We want to sell a cruiser skateboard that people ride to work and hang on the wall afterwards. Think 200 a year, at a premium price. No two should look alike, but the outline should be symmetrical, with a colour you notice from across the street. Trucks and wheels should be ours too, not catalogue ones.

It's for adults up to 100 kg, on pavements and cycle paths, in grit, spray and summer heat (say 40 °C). With that rider in the middle, the deck shouldn't sag more than 8 mm. People will put a whole heel on the very edge, and they'll roll off the odd kerb, so it has to take both. At 15 degrees of lean it should turn inside a 1.2 m radius, and no wheel may ever touch the deck. Keep everything but the wheels 20 mm off the ground. Riders of different weights should be able to set the steering with one spanner, and the top has to grip a wet shoe. It must pack assembled in a 950 x 300 x 150 mm box and weigh under 5.5 kg, because people carry it up stairs.

Spares have to come from any skate shop. So use the normal four-hole truck pattern, 54.0 mm along the board by 41.3 mm across, for 10-32 or M5 screws, size 608 bearings (8 x 22 x 7 mm), and 5/16-24 threads on the axle ends. We're a small woodworking and small-parts shop. We have no big press, and press dies won't pay at this number.

---

**What the loads come to**

A 100 kg rider is 1,000 N, in the middle of the deck, over one truck or on one heel at the edge. For a kerb I take four times that on one truck: 4 kN, or 2 kN a wheel. Grit and spray reach everything below the deck.

**A deck that is different every time**

Laminated veneer is the usual answer, but it needs a press, and every board would look the same. A full-width plank is simple, but has no strong colour. I choose one koa plank, routed along its natural edges, and pour pink epoxy against them out to a symmetrical outline. The wood varies and the outline doesn't.

The wood alone is the beam. The screw patterns are 590 mm apart, and the plank is 144 mm wide at its narrowest and 19 mm thick. The rider in the middle gives 147.5 N·m / 8,660 mm³ = 17 MPa, against about 92 MPa at break. Taken as 144 mm wide throughout, it sags FL³/48EI = 4.8 mm at 10.8 GPa. At 15 mm thick it would sag 9.8 mm and miss the limit. Patterns 720 mm apart would sag 8.7 mm, and miss it too.

The resin reaches 65 mm out from the wood on the left and 28 mm on the right. A plain glued edge would rely on the bond alone, so each live edge gets nine holes. Where the resin is over 20 mm wide, five holes on the left and two on the right are drilled 6.8 mm across and 30 mm deep, and tapped M8. They take M8 x 45 set screws as studs, which stand 15 mm into the resin and show through the pink. In the other holes, 8 mm across and 15 mm deep, the resin sets as dowels; there most of a heel stands on wood.

If the bond lets go, a heel centred 35 mm beyond the wood levers the resin about the joint's lower edge, some 7 mm below the studs: 1,000 N x 35 mm / 7 mm = 5 kN of pull. Resin dowels alone would break or slide out. I estimate that each stud holds 7 kN in koa. Two or more share the pull, except near the ends of a row, where one takes most of it. All eight truck screws pass through wood.

**Turning inside 1.2 m**

Each truck carries its axle in a hanger that swings about a sloping axis, so leaning the deck steers it. The trucks face opposite ways and the axles steer oppositely. With the axles 574 mm apart, the radius is 287 mm / tan(steer), where tan(steer) = sin(lean) x tan(slope).

- At 40 degrees of slope, 15 degrees of lean gives 1.32 m: too wide.
- At 60 degrees, that lean needs 28 degrees of swing, nearly all there is.
- At 50 degrees it gives 0.93 m for 23 degrees of swing.

I take 50. The kingpin stands square to the axis, with a polyurethane bushing on each side of the hanger. The bushings are the return springs. Each is 16 mm high in a 14.8 mm space, so it is squeezed 1.2 mm at rest. The kingpin's hexagon head lies between two flats in the baseplate, so one 9/16 inch spanner on the nut sets the stiffness.

**Keeping the wheels off the deck**

The hanger's web meets the rims of the cup washers at 29 degrees of swing, or 19.6 of lean. That metal stop matters, because bushings alone give no definite end. At the stop, a 70 mm wheel rises 4 mm above the baseplate's top face, so bolted straight to the deck it would hit. A 60 mm wheel would just clear, but would leave only 18 mm under the hanger. I keep 70 mm and add a 10 mm riser pad, which leaves nearly 6 mm.

**Trucks light enough to carry**

The two baseplates and two hangers hold roughly 290 cm³ of metal. In iron they would add about 1.3 kg and take the board past 5.5 kg. They are A356 aluminium, sand cast and treated to T6. That suits 400 of each a year, and asks for 2 degrees of draft on the baseplate, 3 mm fillets, and stock where bushings, kingpin, pivot and wheels seat.

The axle is 42CrMo4 bar at 30 HRC, with the hanger cast round it. Its shoulders lie inside the casting, so it can't slide out. It is blackened, since zinc would spoil in the melt. A moulded TPU cup keeps the hanger's pivot from rubbing on the baseplate.

**Wheels of our own on standard bearings**

The tread is white cast polyurethane, 78A, in three bands that weave 8 mm from side to side, three times a turn. The faces follow the wave, but the radius stays constant, so the wheel rolls smoothly. It is cast round a glass-filled nylon core and locks through eight holes in the core's flange.

The bearing seats are bored to 21.9 mm for 22 mm bearings. Nylon grows when warm and damp; I estimate that about half of the 0.1 mm grip remains at 40 °C. An aluminium spacer, as long as the shoulder between the bearings, carries the nut's clamp from one inner ring to the other.

**Other processes, and what we buy**

Cup washers and spacers are turned from bar, as dies would not pay for 800 of each. Riser pads are cut by laser from polypropylene sheet, and their holes are drilled. Bushings and treads are cured in moulds from weighed charges; cores and pivot cups are injection moulded.

We buy the liquid resin, 608-2RS bearings (sealed against grit), speed rings, kingpins, nuts, M8 x 45 set screws and M5 x 45 countersunk screws. Deck, pad and baseplate take 33.8 mm of each M5 screw, which leaves 11.2 mm for a 6.2 mm lock nut.

**Order of assembly**

1. Screw the studs into the slab's edges with a little resin. Pour the rest against the slab, rout the deck as one, and varnish it with grit on top.
2. Press the cup and kingpin into each baseplate, and add a washer and a bushing.
3. Tilt the hanger down over the kingpin, its pivot entering the cup. The hanger's hole is longer toward the pivot to allow this. Add the second bushing, washer and nut.
4. Bolt pads and trucks to the deck.
5. Press in one bearing, drop in the spacer, and press in the other. Fit speed ring, wheel, speed ring and nut. Leave the nut just slack enough for the wheel to spin freely, because spacer and shoulder never match exactly.

**Check against the brief**

- Box: met. 851 x 256 x 132 mm, measured over the wheels' crests, goes into 950 x 300 x 150 mm.
- Mass: 4.6 kg by estimate, before the hangers are strengthened; to be confirmed on the scales. The model still has them unstrengthened.
- Sag: met, under 5 mm of the 8 mm allowed.
- Turning: 0.93 m at 15 degrees of lean by geometry; not shown for a light rider. If the resistance estimated below grows evenly with lean, 15 degrees takes 61 N·m, or about 750 N on a heel 82 mm off centre. Lighter riders need a looser nut or softer bushings, to be settled by test before release.
- Wheels off the deck: met by geometry, with nearly 6 mm at either stop, or about 5 mm with the kingpin nuts a turn looser. The bushings' give in a landing at full lean takes some of that; to be tested.
- Ground clearance: 23 mm under the hanger with the treads unloaded. The spare 3 mm is for their flattening; to be tested with a rider.
- Spares: met for screw pattern, bearings and axle thread.
- Steering set with one spanner: met. The stiffness is to be tested. I estimate 80 N·m of resistance at full lean, and a 1,000 N heel 82 mm off centre asks for 82 N·m, so a heavy rider on one heel can reach the stops.
- Heel on the edge: to be tested. The resin's bond has the smallest margin, an estimated 1.7 MPa of shear against 2 to 5 MPa for other woods. I have no figure for koa, so the first deck gets a proof load there, at 40 °C, as casting resin softens in heat. In shear the bond is at worst only 1.2 times as strong as it need be, and the tension from the heel's leverage has still to be worked out, so the studs are there to hold the heel even if the bond lets go. A sample poured against waxed wood, so that nothing sticks, and loaded at the end of a row, must show that they do.
- Kerb: missed by estimate. Without the web's help, the hanger's barrel comes to 2 kN x 106 mm / 1,360 mm³ = 156 MPa, too near the 165 MPa or so at which A356-T6 yields. Local peaks at the web's fillet and the axle's mouth reach yield at about 3.6 kN on one truck, short of 4 kN. Before release the hanger must be strengthened at all three places, at some cost in weight, so that 4 kN stays clear of yield, the stops stay at 29 degrees and the 23 mm under it remain, subject to a drop test. The axle's margin is also small: 2 kN x 17 mm / 49 mm³ = 690 MPa, against about 800 MPa at yield. The outer bearing can get 2 kN x 12.5 / 17 = 1.5 kN, slightly over a 608's usual static rating of about 1.4 kN, so the tread's wave must shrink or the bearings stand farther apart.
- Wet grip, spray and heat: to be tested. The wheels are not made to be submerged.
- Looks: met for outline and colour. Each plank brings its own grain, and we redraw the router's line along each plank's own edges. At least 144 mm of wood must stay, with the resin no wider than here and studs wherever it is over 20 mm.
- Hanging on the wall: open. Nothing in the model holds the board up there; a bracket that takes it by a truck must be added.
- Cost: not costed. Two cast parts and four moulded ones at this volume only suit a premium price.

design.py (build123d, millimetres) builds the pieces and their assembly, and ends with product, the parts list, where each made piece names the folder of its shop programs. Its other words: bodies: what moves as one, the first standing still; joins: how the copies of a body hold; joints: a tree, each at 0 in the pose drawn; holds_by: the pair that keeps a setting, or hand, or load; lifted: off the floor for this move; stops: copies that meet at the end of a range; rolls: how it runs on the floor; order: each copy with the way it comes from, and how far; show: about six seconds of the product at work; along: threaded on before the wire is fixed; in_place: wound, tied or threaded where it sits; carries: the load of its use; yearly: how many are made in a year; spec: the ratings, loads, sizes and flows of such a product.

FILE: design.py
"""Koa and resin cruiser skateboard on two reverse-kingpin trucks. The nose points to +y."""
from functools import cache
from math import cos, radians, tan

from build123d import *


# Deck. Its lines are lists of corners (x, y, radius), from the middle between the trucks.
TRUCK_Y = 295
PATTERN, SCREW_HOLE = (41.3, 54), 5.3  # standard four-hole truck pattern
DECK_T = 19
EDGE_R = 5  # also on the underside
HALF_OUTLINE = [(0, -449, 160), (73, -437, 55), (94.5, -315, 1100), (112, -161, 1200), (115, 161, 800), (99.5, 306, 250), (60, 393, 80), (0, 406, 80)]
POUR_X = 130  # the live edges run out through the deck's rim, and their lines are closed here
LEFT_EDGE = [(-POUR_X, -354, 0), (-100, -354, 0), (-64, -257, 130), (-58, -188, 60), (-69, -127, 130), (-47, -9, 150), (-53, 38, 24),
             (-101, 41, 3.5), (-107, 108, 110), (-97.5, 155, 300), (-96.5, 250, 360), (-86, 360, 0), (-POUR_X, 360, 0)]
RIGHT_EDGE = [(POUR_X, -410, 0), (83, -410, 0), (89.5, -286, 450), (102.5, -160, 270), (95.5, -69, 600), (95.5, 63, 55),
              (87.5, 84, 25), (86.5, 156, 180), (98.5, 229, 130), (97.5, 330, 0), (POUR_X, 330, 0)]
DOWEL_D, DOWEL_L, DOWEL_YS = 8, 15, range(-240, 241, 60)  # holes in the live edges, in which the resin sets as dowels
STUD_D, STUD_PITCH, STUD_L, STUD_DEPTH = 8, 1.25, 45, 30  # M8 set screws, which hold the resin even if its bond lets go
STUD_YS = {-1: DOWEL_YS[:5], 1: DOWEL_YS[6:8]}  # left and right: they take the dowels' places where the resin is over 20 mm wide
PAD_T = 10  # a hard riser, which keeps the wheels off the deck at full swing

# Steering, from the middle of a screw pattern, with the pivot toward +y
STEER_ANGLE, SEAT_Y, SEAT_DROP = 50, 6, 51  # slope of the steering axis, and where it crosses the kingpin
PIVOT_REACH, AXLE_OFFSET = 52, 22  # along that axis, either way from the kingpin
SWING = 29  # of a hanger about that axis, until its web meets the cup washers

# Baseplate
DRAFT, CAST_R = 2, 3
FLANGE_W, FLANGE_ENDS, FLANGE_T, FLANGE_R = 58, (-38, 56), 6.3, 8
TOWER_W, TOWER_BACK, TOWER_KNEE, TOWER_PEAK, TOWER_NOSE, PIVOT_BOSS = 25, -33, (-30.5, -36), 15, 51, 13
HOLLOW_L, HOLLOW_W, HOLLOW_DEPTH, HOLLOW_Y = 28, 14, 11, -7
NUT_SPOT_D, WASHER_SPOT, SPOT_DEPTH = 13.5, 30, 1.5
KINGPIN_HOLE = 9.55  # reamed: it passes the kingpin's shank and grips its knurled neck
HEAD_SEAT, HEAD_SLOT, HEAD_SLOT_R = 35.5, (14.5, 17.5), 5  # holds a 9/16 inch hexagon from turning
SOCKET_D, DRILL_POINT = 17, 118

# Hanger and axle
HANGER_W, BEAM_D, BEAM_END_D = 178, 24, 18
PIVOT_D, PIVOT_L, PIVOT_TAPER = 9.5, 14, 10  # it widens from its tip, so that it can tilt out of its cup
PIVOT_R, ROOT_R = 5, 2.5  # at its tip and its root
WEB_ROWS = [(-AXLE_OFFSET, 132, 14), (-11, 82, 14), (2, 54, 14), (20, 33, 15), (PIVOT_REACH - PIVOT_L, 22, 20)]  # y, width, thickness
SEAT_D, SEAT_T, SEAT_WALL, SEAT_FLARE = 25.2, 6, 2, 30  # the seats centre the bushings, and open out above their wall
SEAT_HOLE, SEAT_SLOT = 16, 2.5  # clears the kingpin at full swing; it is longer toward the pivot, so that the hanger lifts off
LIFT_CENTRE, LIFT_ANGLE = (0, 44, -17), 42  # a hanger swings about this point, off the seated kingpin and out of its cup
AXLE_D, AXLE_L, SHANK_L, SHOULDER_L, AXLE_CHAMFER = 9.525, 251, HANGER_W - 10, 3, 0.8  # both shoulders lie inside the casting
JOURNAL_D, AXLE_THREAD_L = 7.94, 12  # 5/16 inch axle for 608 bearings, threaded 5/16-24 UNF

# Pivot cup, bushings and their washers
CUP_D, CUP_DEPTH, CUP_PLAY = 17.4, 11, 0.4  # the socket squeezes the play out
BUSH_D, BUSH_H, BUSH_BORE, BUSH_R, BUSH_SQUEEZE = 25, 16, 9.7, 0.5, 1.2  # drawn at its free height
WASHER_D, WASHER_T, WASHER_LIP, WASHER_BORE, WASHER_RECESS, WASHER_CHAMFER = 28, 2.5, 2, 9.8, 25.4, 1

# Wheel, along z from its middle
WHEEL_D, WAVES, WAVE, LIP_R = 70, 3, 4, 4
WHEEL_W, LIP_W = 44, 8
GROOVE_W, GROOVE_DEPTH, GROOVE_R, BAND_R = 5, 3, 1, 2
WHEEL_TURNS = (-15, 55, -45, 35)
HUB_D = 36
CORE_D, CORE_BORE, CORE_DRAFT, CORE_R = 26.5, 20, 1, 0.8
CORE_SEAT, CORE_LEAD = 21.9, 0.5  # press seats for 608 bearings, which still grip when the nylon is warm and damp, with a lead-in
CORE_FLANGE_D, CORE_FLANGE_T, LOCK_D, LOCK_CIRCLE, LOCKS = 47, 2.5, 4, 37, 8  # the tread locks through these holes
SPACER_D, SPACER_BORE, SPACER_L = 11.5, 8.2, 10  # its length is also the core's shoulder

# Bought parts
BEARING_BORE, BEARING_RACES, BEARING_D, BEARING_W = 8, (12.5, 13), 22, 7  # 608
RING_BORE, RING_D, RING_T = 8.1, 12, 1
SCREW_D, SCREW_L, SCREW_HEAD, COUNTERSINK_D = 5, 45, 9.3, 10.4  # ISO 7046 M5 for the usual 10-32, as countersinks are cut at 90 degrees
CROSS_L, CROSS_W, CROSS_DEPTH = 5.2, 1, 2.8  # its cross recess
KINGPIN_D, KINGPIN_L, KINGPIN_THREAD_L, KINGPIN_FLATS, KINGPIN_HEAD = 9.525, 69.85, 25.4, 14.29, 6  # 3/8-24 UNF
KNURL_D, KNURL_L = 9.6, 8  # its neck, at the knurl's mean size
DECK_NUT, AXLE_NUT, KINGPIN_NUT = (SCREW_D, 8, 6.2), (JOURNAL_D, 12.7, 8.7), (KINGPIN_D, KINGPIN_FLATS, 11.5)  # thread, flats, height
SCREW_PITCH, UNF_24 = 0.8, 25.4 / 24

# Worked out from the above
CUP_MOUTH = PIVOT_REACH - CUP_DEPTH
WASHER_SEAT = SEAT_T / 2 + BUSH_H - BUSH_SQUEEZE + WASHER_T
STEER = Pos(0, SEAT_Y, -SEAT_DROP) * Rot(X=STEER_ANGLE)  # middle of the bushing seat: y to the pivot, z up the kingpin
AXLE_IN_HANGER = Pos(0, -AXLE_OFFSET, 0) * Rot(Y=90)
AXLE = STEER * AXLE_IN_HANGER
CUP = STEER * Pos(0, CUP_MOUTH, 0) * Rot(X=-90)
BASE_Z = WHEEL_D / 2 - AXLE.position.Z
CORE_L = SPACER_L + 2 * BEARING_W
WHEEL_X = HANGER_W / 2 + RING_T + CORE_L / 2
HOLES = [(i * PATTERN[0] / 2, j * PATTERN[1] / 2) for i in (-1, 1) for j in (-1, 1)]
DECK_HOLES = [(x, y + end * TRUCK_Y) for end in (1, -1) for x, y in HOLES]
TRUCKS = [Pos(0, TRUCK_Y, BASE_Z), Pos(0, -TRUCK_Y, BASE_Z) * Rot(Z=180)]
HUBS = [Pos(side * WHEEL_X, (truck * AXLE).position.Y, WHEEL_D / 2) * Rot(Y=90 * side) for truck in TRUCKS for side in (-1, 1)]
UP = (Align.CENTER, Align.CENTER, Align.MIN)
DOWN = (Align.CENTER, Align.CENTER, Align.MAX)


def rounded(corners):
    """The face inside corners (x, y, radius)."""
    with BuildSketch() as sketch:
        Polygon(*[corner[:2] for corner in corners], align=None)
        for x, y, radius in corners:
            if radius:
                fillet(sketch.vertices().sort_by_distance((x, y))[0], radius)
    return sketch.sketch


def both_sides(z):
    """Two places, z above and below the middle, that face outward."""
    return [Pos(Z=z), Rot(X=180) * Pos(Z=z)]


def deck_outline():
    return rounded(HALF_OUTLINE + [(-x, y, radius) for x, y, radius in HALF_OUTLINE[-2:0:-1]])


@cache
def deck_blank():
    with BuildPart() as deck:
        extrude(deck_outline(), DECK_T, dir=(0, 0, 1))
        fillet(deck.edges().filter_by(Plane.XY), EDGE_R)
    return deck.part


def edge_holes(corners, studded):
    """The places of the holes in a live edge, with studs or with dowels, facing out of the wood."""
    side, line = corners[0][0] / POUR_X, rounded(corners).wire()
    ys = [y for y in DOWEL_YS if (y in STUD_YS[side]) == studded]
    mouths = [line.intersect(Edge.make_line((0, y), (side * (POUR_X - 1), y)))[0] for y in ys]
    return [Pos(mouth.X, mouth.Y, DECK_T / 2) * Rot(Y=90 * side) for mouth in mouths]


STUDS = edge_holes(LEFT_EDGE, True) + edge_holes(RIGHT_EDGE, True)


def pour(corners):
    """The room beside a live edge that the resin fills, with its dowels."""
    with BuildPart() as room:
        extrude(rounded(corners), 2 * DECK_T, both=True)
        with Locations(edge_holes(corners, False)):
            Cylinder(DOWEL_D / 2, 2 * DOWEL_L)
    return room.part


def make_slab():
    # The plank's natural edges differ from board to board; here they are routed
    with BuildPart() as slab:
        add(deck_blank())
        add([pour(LEFT_EDGE), pour(RIGHT_EDGE), *[place * make_stud() for place in STUDS]], mode=Mode.SUBTRACT)
        with Locations(Plane.XY.offset(DECK_T)), Locations(DECK_HOLES):
            CounterSinkHole(SCREW_HOLE / 2, COUNTERSINK_D / 2, counter_sink_angle=90)
    return slab.part


def make_fill(corners):
    """Resin that is poured against the slab, and faced, cut and rounded with it."""
    with BuildPart() as fill:
        add(deck_blank())
        add(pour(corners), mode=Mode.INTERSECT)
        add([place * make_stud() for place in edge_holes(corners, True)], mode=Mode.SUBTRACT)
    return fill.part


def make_left_fill():
    return make_fill(LEFT_EDGE)


def make_right_fill():
    return make_fill(RIGHT_EDGE)


def flange_outline():
    with BuildSketch() as sketch, Locations((0, sum(FLANGE_ENDS) / 2)):
        RectangleRounded(FLANGE_W, FLANGE_ENDS[1] - FLANGE_ENDS[0], FLANGE_R)
    return sketch.sketch


def make_riser_pad():
    with BuildPart() as pad:
        extrude(flange_outline(), PAD_T)
        with Locations(HOLES):
            Hole(SCREW_HOLE / 2)
    return pad.part


def side_view(y, z):
    """Where a point of the steering plane lies on the baseplate, seen from the side."""
    return tuple((STEER * Pos(0, y, z)).position)[1:]


def baseplate_casting():
    """A flange with one drafted rib, notched into a tower for the kingpin and a boss for the pivot."""
    seat = WASHER_SEAT - SPOT_DEPTH
    profile = [(TOWER_BACK, 0, 0), (*TOWER_KNEE, 15), (*side_view(-TOWER_PEAK, seat), 5), (*side_view(CUP_MOUTH, seat), 7),
               (*side_view(CUP_MOUTH, -PIVOT_BOSS), 4), (*side_view(PIVOT_REACH, -PIVOT_BOSS), 10), (TOWER_NOSE, 0, 0)]
    with BuildPart() as casting:
        extrude(Plane.YZ * rounded(profile), TOWER_W, both=True)
        with BuildSketch():
            Rectangle(TOWER_W, 3 * TOWER_NOSE)
        extrude(amount=-2 * SEAT_DROP, taper=DRAFT, mode=Mode.INTERSECT)
        fillet([edge for edge in casting.edges() if abs(edge.center().X) > 1 and edge.center().Z < -1], CAST_R)
        extrude(flange_outline(), -FLANGE_T, taper=DRAFT)
        underside = casting.faces().filter_by(Plane.XY).sort_by(Axis.Z)[0]
        fillet(underside.inner_wires()[0].edges(), CAST_R)
        fillet(underside.outer_wire().edges(), CAST_R / 2)
    return casting.part


def baseplate_hollow():
    with BuildPart() as hollow:
        with BuildSketch(), Locations((0, HOLLOW_Y)):
            SlotOverall(HOLLOW_L, HOLLOW_W, rotation=90)
        extrude(amount=-HOLLOW_DEPTH, taper=3 * DRAFT)
        fillet(hollow.edges().group_by(Axis.Z)[0], CAST_R)
    return hollow.part


def drilled_shape(d):
    """A round of the cup's depth that ends in a drill's point."""
    with BuildPart() as shape:
        Cylinder(d / 2, CUP_DEPTH, align=UP)
        with Locations((0, 0, CUP_DEPTH)):
            Cone(d / 2, 0, SOCKET_D / 2 / tan(radians(DRILL_POINT / 2)), align=UP)
    return shape.part


def make_baseplate():
    with BuildPart() as plate:
        add(baseplate_casting())
        add([baseplate_hollow(), CUP * drilled_shape(SOCKET_D)], mode=Mode.SUBTRACT)
        with Locations(HOLES):
            Hole(SCREW_HOLE / 2)
            with Locations((0, 0, SPOT_DEPTH - FLANGE_T)):
                Cylinder(NUT_SPOT_D / 2, FLANGE_T, align=DOWN, mode=Mode.SUBTRACT)
        with Locations(STEER * Pos(Z=WASHER_SEAT)):
            Box(WASHER_SPOT, WASHER_SPOT, BUSH_H, align=DOWN, mode=Mode.SUBTRACT)
            Cylinder(KINGPIN_HOLE / 2, HEAD_SEAT - WASHER_SEAT, align=UP, mode=Mode.SUBTRACT)
        with BuildSketch(STEER * Pos(Z=HEAD_SEAT)):
            RectangleRounded(*HEAD_SLOT, HEAD_SLOT_R)
        extrude(amount=KINGPIN_L, mode=Mode.SUBTRACT)
    return plate.part


def hanger_casting():
    """A barrel round the axle, and a web that narrows from it to the pivot."""
    left, right = [(side * HANGER_W / 2, BEAM_END_D / 2) for side in (-1, 1)]
    with BuildPart() as casting:
        with BuildSketch(Pos(0, -AXLE_OFFSET)):
            with BuildLine():
                ThreePointArc(left, (0, BEAM_D / 2), right)
                Polyline(left, (left[0], 0), (right[0], 0), right)
            make_face()
        revolve(axis=Axis((0, -AXLE_OFFSET, 0), (1, 0, 0)))
        for y, width, thickness in WEB_ROWS:
            with BuildSketch(Plane.XZ.offset(-y)):
                SlotOverall(width, thickness)
        loft()
        fillet(casting.edges(Select.NEW), CAST_R)
    return casting.part


def pivot_radius(length):
    """At that length from its tip."""
    return PIVOT_D / 2 + length * tan(radians(PIVOT_TAPER))


def seat_hole():
    with BuildSketch() as sketch, Locations((0, SEAT_SLOT / 2)):
        SlotCenterToCenter(SEAT_SLOT, SEAT_HOLE, rotation=90)
    return sketch.sketch


def make_hanger():
    floor, flare = SEAT_T / 2, BEAM_D / 2 * tan(radians(SEAT_FLARE))
    with BuildPart() as hanger:
        add(hanger_casting())
        with Locations(Plane.XZ.offset(-PIVOT_REACH)):
            Cone(pivot_radius(0), pivot_radius(PIVOT_L), PIVOT_L, align=UP)
        fillet(hanger.edges().sort_by(Axis.Y)[-1], PIVOT_R)
        fillet(hanger.faces().filter_by(Plane.XZ).sort_by(Axis.Y)[-2].inner_wires()[0].edges(), ROOT_R)
        extrude(seat_hole(), BEAM_D, both=True, mode=Mode.SUBTRACT)
        with Locations(both_sides(floor)):
            Cylinder(SEAT_D / 2, SEAT_WALL, align=UP, mode=Mode.SUBTRACT)
        with Locations(both_sides(floor + SEAT_WALL)):
            Cone(SEAT_D / 2, SEAT_D / 2 + flare, BEAM_D / 2, align=UP, mode=Mode.SUBTRACT)
        add(AXLE_IN_HANGER * make_axle(), mode=Mode.SUBTRACT)
    return hanger.part


def make_axle():
    # The hanger is cast round it, and keys into a diamond knurl near each shoulder; the knurls aren't drawn
    end, shank, r = AXLE_L / 2, SHANK_L / 2, JOURNAL_D / 2
    half = [(0, end), (r - AXLE_CHAMFER, end), (r, end - AXLE_CHAMFER), (r, shank + SHOULDER_L), (AXLE_D / 2, shank)]
    with BuildPart() as axle:
        with BuildSketch(Plane.XZ):
            Polygon(*[(x, -z) for x, z in half], *half[::-1], align=None)
        revolve(axis=Axis.Z)
    return axle.part


def make_pivot_cup():
    with BuildPart() as cup:
        add(drilled_shape(CUP_D))
        Cone(pivot_radius(CUP_DEPTH) + CUP_PLAY / 2, pivot_radius(0) + CUP_PLAY / 2, CUP_DEPTH, align=UP, mode=Mode.SUBTRACT)
        fillet(cup.faces().filter_by(Plane.XY).sort_by(Axis.Z)[-1].edges(), PIVOT_R)
    return cup.part


def make_bushing():
    with BuildPart() as bushing:
        Cylinder(BUSH_D / 2, BUSH_H, align=UP)
        fillet(bushing.edges().filter_by(GeomType.CIRCLE), BUSH_R)
        Hole(BUSH_BORE / 2)
    return bushing.part


def make_cup_washer():
    with BuildPart() as washer:
        Cylinder(WASHER_D / 2, WASHER_T + WASHER_LIP, align=UP)
        chamfer(washer.edges().sort_by(Axis.Z)[0], WASHER_CHAMFER)
        with Locations((0, 0, WASHER_T + WASHER_LIP)):
            CounterBoreHole(WASHER_BORE / 2, WASHER_RECESS / 2, WASHER_LIP)
    return washer.part


def core_moulding():
    with BuildPart() as core:
        with BuildSketch():
            Circle(CORE_D / 2)
        extrude(amount=CORE_L / 2, both=True, taper=CORE_DRAFT)
        Cylinder(CORE_FLANGE_D / 2, CORE_FLANGE_T)
        fillet(core.edges(Select.NEW), CORE_R)
        with PolarLocations(LOCK_CIRCLE / 2, LOCKS, 180 / LOCKS):
            Hole(LOCK_D / 2)
        with BuildSketch(Plane.XY.offset(-CORE_L / 2)):
            Circle(CORE_BORE / 2)
        extrude(amount=CORE_L, taper=CORE_DRAFT, mode=Mode.SUBTRACT)
    return core.part


def make_wheel_core():
    with BuildPart() as core:
        add(core_moulding())
        with Locations(both_sides(SPACER_L / 2)):
            Cylinder(CORE_SEAT / 2, CORE_L, align=UP, mode=Mode.SUBTRACT)
        chamfer([end.inner_wires()[0].edge() for end in core.faces().filter_by(Plane.XY) if abs(end.center().Z) > CORE_L / 2 - 0.1], CORE_LEAD)
    return core.part


def tread_section(angle):
    """Three bands, shifted along the axle by the wave, on a dish that runs into the hub."""
    r, groove, shift = WHEEL_D / 2, WHEEL_W / 6, WAVE * cos(radians(WAVES * angle))
    half = [(r, groove - GROOVE_W / 2, BAND_R), (r - GROOVE_DEPTH, groove, GROOVE_R), (r, groove + GROOVE_W / 2, BAND_R),
            (r, WHEEL_W / 2, LIP_R), (r - LIP_W, WHEEL_W / 2, LIP_R)]
    bands = [(x, side * z + shift, radius) for side in (-1, 1) for x, z, radius in half[::side]]
    root_r, root_z = HUB_D / 2 - 2, CORE_L / 2 - 0.5
    return Rot(Z=angle) * (Plane.XZ * rounded([(root_r, -root_z, 0), *bands, (root_r, root_z, 0)]))


@cache
def wheel_body():
    with BuildPart() as wave:
        loft([tread_section(angle) for angle in range(0, 360 // WAVES + 1, 10)])
    with BuildPart() as wheel:
        with PolarLocations(0, WAVES):
            add(wave.part)
        Cylinder(HUB_D / 2, CORE_L)
    return wheel.part


def make_tread():
    with BuildPart() as tread:
        add(wheel_body())
        Hole((CORE_D + CORE_SEAT) / 4)
        add(make_wheel_core(), mode=Mode.SUBTRACT)
    return tread.part


def make_ring(bore, outside, width):
    with BuildPart() as ring:
        Cylinder(outside / 2, width, align=UP)
        Hole(bore / 2)
    return ring.part


def make_spacer():
    return make_ring(SPACER_BORE, SPACER_D, SPACER_L)


def make_deck_screw():
    with BuildPart() as screw:
        Cone(SCREW_D / 2, COUNTERSINK_D / 2, (COUNTERSINK_D - SCREW_D) / 2, align=DOWN)
        Cylinder(SCREW_HEAD / 2, SCREW_L, align=DOWN, mode=Mode.INTERSECT)
        Cylinder(SCREW_D / 2, SCREW_L, align=DOWN)
        for plane in (Plane.XZ, Plane.YZ):
            with BuildSketch(plane):
                Trapezoid(CROSS_L, CROSS_DEPTH, 57, rotation=180, align=(Align.CENTER, Align.MIN))
            extrude(amount=CROSS_W / 2, both=True, mode=Mode.SUBTRACT)
    return screw.part


def make_stud():
    # Its hexagon socket fills with resin, and isn't drawn
    with BuildPart() as stud:
        with Locations((0, 0, STUD_L - STUD_DEPTH)):
            Cylinder(STUD_D / 2, STUD_L, align=DOWN)
    return stud.part


def make_kingpin():
    with BuildPart() as bolt:
        with BuildSketch():
            RegularPolygon(KINGPIN_FLATS / 2, 6, major_radius=False, rotation=90)
        extrude(amount=KINGPIN_HEAD)
        Cylinder(KINGPIN_D / 2, KINGPIN_L, align=DOWN)
        Cylinder(KNURL_D / 2, KNURL_L, align=DOWN)
        chamfer(bolt.edges().sort_by(Axis.Z)[0], 0.7)
    return bolt.part


def make_locknut(thread, flats, height):
    with BuildPart() as nut:
        with BuildSketch():
            RegularPolygon(flats / 2, 6, major_radius=False)
        extrude(amount=0.7 * height)
        Cylinder(0.47 * flats, height, align=UP)
        fillet(nut.edges().sort_by(Axis.Z)[-1], 0.15 * height)
        Hole(thread / 2)
    return nut.part

if __name__ == "__main__":
    deck = Pos(Z=BASE_Z + PAD_T)
    seats = [truck * STEER * Rot(X=flip) for truck in TRUCKS for flip in (0, 180)]
    wheels = [hub * Rot(Z=turn) for hub, turn in zip(HUBS, WHEEL_TURNS)]
    bearings = [hub * Pos(Z=z) for hub in HUBS for z in (-CORE_L / 2, SPACER_L / 2)]
    rings = [hub * Pos(Z=z) for hub in HUBS for z in (-CORE_L / 2 - RING_T, CORE_L / 2)]
    pad, baseplate, cup, hanger, axle = make_riser_pad(), make_baseplate(), make_pivot_cup(), make_hanger(), make_axle()
    bushing, washer, tread, core, spacer = make_bushing(), make_cup_washer(), make_tread(), make_wheel_core(), make_spacer()
    screw, stud, kingpin, speed_ring = make_deck_screw(), make_stud(), make_kingpin(), make_ring(RING_BORE, RING_D, RING_T)
    deck_nut, kingpin_nut, axle_nut = make_locknut(*DECK_NUT), make_locknut(*KINGPIN_NUT), make_locknut(*AXLE_NUT)
    inner_ring, outer_ring = make_ring(BEARING_BORE, BEARING_RACES[0], BEARING_W), make_ring(BEARING_RACES[1], BEARING_D, BEARING_W)
    assembly = Compound(children=[
        deck * make_slab(),  # Slab-1
        deck * make_left_fill(),  # Left fill-1
        deck * make_right_fill(),  # Right fill-1
        *[deck * place * stud for place in STUDS],  # Edge stud
        *[deck * Pos(x, y, DECK_T) * screw for x, y in DECK_HOLES],  # Deck screw
        *[Pos(x, y, BASE_Z - FLANGE_T + SPOT_DEPTH) * Rot(X=180) * deck_nut for x, y in DECK_HOLES],  # Deck nut
        *[truck * pad for truck in TRUCKS],  # Riser pad
        *[truck * baseplate for truck in TRUCKS],  # Baseplate
        *[truck * CUP * cup for truck in TRUCKS],  # Pivot cup
        *[truck * STEER * Pos(Z=HEAD_SEAT) * kingpin for truck in TRUCKS],  # Kingpin
        *[seat * Pos(Z=SEAT_T / 2 - BUSH_SQUEEZE / 10) * bushing for seat in seats],  # Bushing
        *[seat * Pos(Z=WASHER_SEAT) * Rot(X=180) * washer for seat in seats],  # Cup washer
        *[seat * Pos(Z=WASHER_SEAT) * kingpin_nut for seat in seats[1::2]],  # Kingpin nut
        *[truck * STEER * hanger for truck in TRUCKS],  # Hanger
        *[truck * AXLE * axle for truck in TRUCKS],  # Axle
        *[wheel * tread for wheel in wheels],  # Tread
        *[wheel * core for wheel in wheels],  # Wheel core
        *[place * inner_ring for place in bearings],  # Bearing inner ring
        *[place * outer_ring for place in bearings],  # Bearing outer ring
        *[hub * Pos(Z=-SPACER_L / 2) * spacer for hub in HUBS],  # Spacer
        *[place * speed_ring for place in rings],  # Speed ring
        *[hub * Pos(Z=CORE_L / 2 + RING_T) * axle_nut for hub in HUBS],  # Axle nut
    ])


def share(name, n, count):
    """The copies of a piece that belong to truck or wheel n, which has count of them."""
    return [f"{name}-{count * (n - 1) + k + 1}" for k in range(count)]


def way(place, direction):
    """A direction of a piece that stands at place."""
    return list((place * Pos(direction)).position - place.position)


def put(names, direction, travel):
    """Steps that bring in one copy after another from the same side."""
    return [{"put": [name], "from": direction, "travel": travel} for name in names]

def truck_steps(n):
    steer = TRUCKS[n - 1] * STEER
    across, from_axle, up_kingpin, down_kingpin = (way(steer, d) for d in ((1, 0, 0), (0, -1, 0), (0, 0, 1), (0, 0, -1)))
    board_side, road_side = zip(share("Bushing", n, 2), share("Cup washer", n, 2))
    tilt = {"at": list((steer * Pos(LIFT_CENTRE)).position), "axis": across, "angle": LIFT_ANGLE}
    return [
        {"group": f"hanger {n}", "steps": [
            {"put": [f"Axle-{n}"]},
            *put([f"Hanger-{n}"], across, AXLE_L)]},  # it is cast round the axle, not pushed on
        {"group": f"truck {n}", "steps": [
            {"put": [f"Baseplate-{n}"]},
            *put([f"Pivot cup-{n}"], from_axle, 20),
            *put([f"Kingpin-{n}"], up_kingpin, 90),
            *put(board_side[::-1], down_kingpin, 60),
            {"put": [f"@hanger {n}"], "turn": tilt, "from": down_kingpin, "travel": 40},
            *put([*road_side, f"Kingpin nut-{n}"], down_kingpin, 40)]},
        *put([f"Riser pad-{n}", f"@truck {n}"], [0, 0, -1], 30),
    ]


def wheel_steps(n):
    out, back = way(HUBS[n - 1], (0, 0, 1)), way(HUBS[n - 1], (0, 0, -1))
    first, second = zip(share("Bearing inner ring", n, 2), share("Bearing outer ring", n, 2))
    rings = share("Speed ring", n, 2)
    return [
        {"group": f"wheel {n}", "steps": [
            {"put": [f"Wheel core-{n}"]},
            *put([f"Tread-{n}"], out, 50),  # it is cast round the core, not pushed on
            {"put": first, "from": back, "travel": 30},
            *put([f"Spacer-{n}"], out, 40),
            {"put": second, "from": out, "travel": 30}]},
        *put([rings[0], f"@wheel {n}", rings[1], f"Axle nut-{n}"], out, 60),
    ]


def thread(male, d, pitch, start, end):
    return {"male": male, "d": d, "pitch": pitch, "from": [0, 0, start], "to": [0, 0, end]}


def plated(name, *threads):
    return {"bought": name, "material": "steel", "finish": "zinc steel", "threads": threads}


ENDS = {1: "front", 2: "rear"}
WHEELS = {1: "front left wheel", 2: "front right wheel", 3: "rear left wheel", 4: "rear right wheel"}
ON_HANGER = {"Hanger": 1, "Axle": 1, "Spacer": 2, "Axle nut": 2, "Speed ring": 4, "Bearing inner ring": 4}
# The resin is bought as a liquid; the form and the slab's programs give both fills their shape
POURED = {"bought": "epoxy casting resin, liquid, tinted translucent pink", "material": "resin", "finish": "#f06ad8 plastic"}
# Greased for life, with a rubber seal on each face against the road's grit and spray
SEALED_BEARING = {"bought": "ball bearing 608-2RS, 8 x 22 x 7", "material": "steel", "finish": "steel"}

product = {
    "name": "Koa and resin cruiser skateboard",
    "yearly": 200,
    "pieces": {
        "Slab": {"folder": "slab", "material": "acacia", "finish": "acacia",  # koa; the grit in the deck's varnish isn't drawn
                 "threads": [{"male": False, "d": STUD_D, "pitch": STUD_PITCH, "from": list(place.position),
                              "to": list((place * Pos(Z=-STUD_DEPTH)).position)} for place in STUDS]},
        "Left fill": POURED,
        "Right fill": POURED,
        "Riser pad": {"folder": "riser_pad", "material": "PP", "finish": "black plastic"},
        "Baseplate": {"folder": "baseplate", "material": "aluminium A356", "finish": "aluminium"},  # treated to T6
        "Hanger": {"folder": "hanger", "material": "aluminium A356", "finish": "aluminium"},  # treated to T6
        "Axle": {"folder": "axle", "material": "alloy steel 42CrMo4", "finish": "blackened steel",
                 "threads": [thread(True, JOURNAL_D, UNF_24, end * AXLE_L / 2, end * (AXLE_L / 2 - AXLE_THREAD_L)) for end in (-1, 1)]},
        "Pivot cup": {"folder": "pivot_cup", "material": "TPU", "finish": "black plastic"},
        "Bushing": {"folder": "bushing", "material": "rubber", "finish": "#f2ece0 plastic"},  # cast polyurethane 90A
        "Cup washer": {"folder": "cup_washer", "material": "free-cutting steel 11SMnPb30", "finish": "zinc steel"},
        "Tread": {"folder": "tread", "material": "rubber", "finish": "#f4eee4 plastic"},  # cast polyurethane 78A
        "Wheel core": {"folder": "wheel_core", "material": "PA6-GF30", "finish": "white plastic"},
        "Spacer": {"folder": "spacer", "material": "aluminium 6061-T6", "finish": "aluminium"},
        "Bearing inner ring": SEALED_BEARING,
        "Bearing outer ring": SEALED_BEARING,
        "Speed ring": plated("speed ring 8 x 12 x 1"),
        "Deck screw": plated("countersunk cross-head screw ISO 7046 M5 x 45", thread(True, SCREW_D, SCREW_PITCH, -DECK_T, -SCREW_L)),
        "Deck nut": {"bought": "ISO7040 M5"},
        "Edge stud": plated("hexagon socket set screw ISO 4026 M8 x 45", thread(True, STUD_D, STUD_PITCH, -STUD_DEPTH, STUD_L - STUD_DEPTH)),
        "Kingpin": plated("press-in kingpin with knurled neck and hexagon head, 3/8-24 x 2 3/4, grade 8", thread(True, KINGPIN_D, UNF_24, KINGPIN_THREAD_L - KINGPIN_L, -KINGPIN_L)),
        "Kingpin nut": plated("nylon-insert lock nut 3/8-24", thread(False, KINGPIN_D, UNF_24, 0, KINGPIN_NUT[2])),
        "Axle nut": plated("nylon-insert lock nut 5/16-24", thread(False, JOURNAL_D, UNF_24, 0, AXLE_NUT[2])),
    },
    "bodies": {
        "deck": ["Slab-1"],
        **{f"{end} hanger": [copy for name, count in ON_HANGER.items() for copy in share(name, n, count)] for n, end in ENDS.items()},
        **{wheel: [f"Tread-{n}", f"Wheel core-{n}", *share("Bearing outer ring", n, 2)] for n, wheel in WHEELS.items()},
    },
    "joins": [
        ["Left fill-1", "Slab-1", "glue"], ["Right fill-1", "Slab-1", "glue"],
        *[[stud, "Slab-1", "glue"] for stud in share("Edge stud", 1, len(STUDS))],
        *[[f"Hanger-{n}", f"Axle-{n}", "overmould"] for n in ENDS],
        *[[f"Kingpin-{n}", f"Baseplate-{n}", "press"] for n in ENDS],
        *[[f"Pivot cup-{n}", f"Baseplate-{n}", "press"] for n in ENDS],
        *[[f"Tread-{n}", f"Wheel core-{n}", "overmould"] for n in WHEELS],
        *[[ring, f"Wheel core-{n}", "press"] for n in WHEELS for ring in share("Bearing outer ring", n, 2)],
    ],
    "joints": [
        # The squeezed bushings hold a hanger straight: they are its centring springs, and give over its whole range
        *[{"name": f"{end} steer", "type": "hinge", "on": "deck", "moves": f"{end} hanger", "at": list((truck * STEER).position),
           "axis": way(truck * STEER, (0, 1, 0)), "range": [-SWING, SWING], "lifted": True, "holds_by": [f"Bushing-{2 * n}", f"Hanger-{n}"]}
          for (n, end), truck in zip(ENDS.items(), TRUCKS)],
        *[{"name": wheel, "type": "hinge", "on": f"{wheel.split()[0]} hanger", "moves": wheel, "at": list(hub.position), "axis": [-1, 0, 0]}
          for wheel, hub in zip(WHEELS.values(), HUBS)],
    ],
    "stops": [{"joint": f"{end} steer", "at": at, "between": [f"Hanger-{n}", f"Cup washer-{2 * n - 1}"]} for n, end in ENDS.items() for at in (-SWING, SWING)],
    "rolls": {"along": [0, 1, 0], "wheels": [[wheel, f"Tread-{n}"] for n, wheel in WHEELS.items()]},
    "order": [
        {"put": ["Slab-1"]},
        *[step for n, place in enumerate(STUDS, 1) for step in put([f"Edge stud-{n}"], way(place, (0, 0, 1)), 60)],
        *[{"put": [fill], "in_place": "poured"} for fill in ("Left fill-1", "Right fill-1")],
        {"put": share("Deck screw", 1, len(DECK_HOLES)), "from": [0, 0, 1], "travel": 40},
        *[step for n in ENDS for step in truck_steps(n)],
        {"put": share("Deck nut", 1, len(DECK_HOLES)), "from": [0, 0, -1], "travel": 15},
        *[step for n in WHEELS for step in wheel_steps(n)],
    ],
    "show": [
        {"move": {"roll": 400}, "seconds": 2},
        *[{"move": {"front steer": swing, "rear steer": -swing}, "seconds": 1.3} for swing in (18, -18, 0)],
    ],
    "carries": [{"on": ["Slab-1"], "newtons": 1000}],
    "spec": {"size": [851, None, None], "grams": 4600,
             "loads": [{"on": "Left fill-1", "newtons": 1000, "way": [0, 0, -1], "at": [-82, -10, BASE_Z + PAD_T + DECK_T]}]},  # the rider on one heel
}
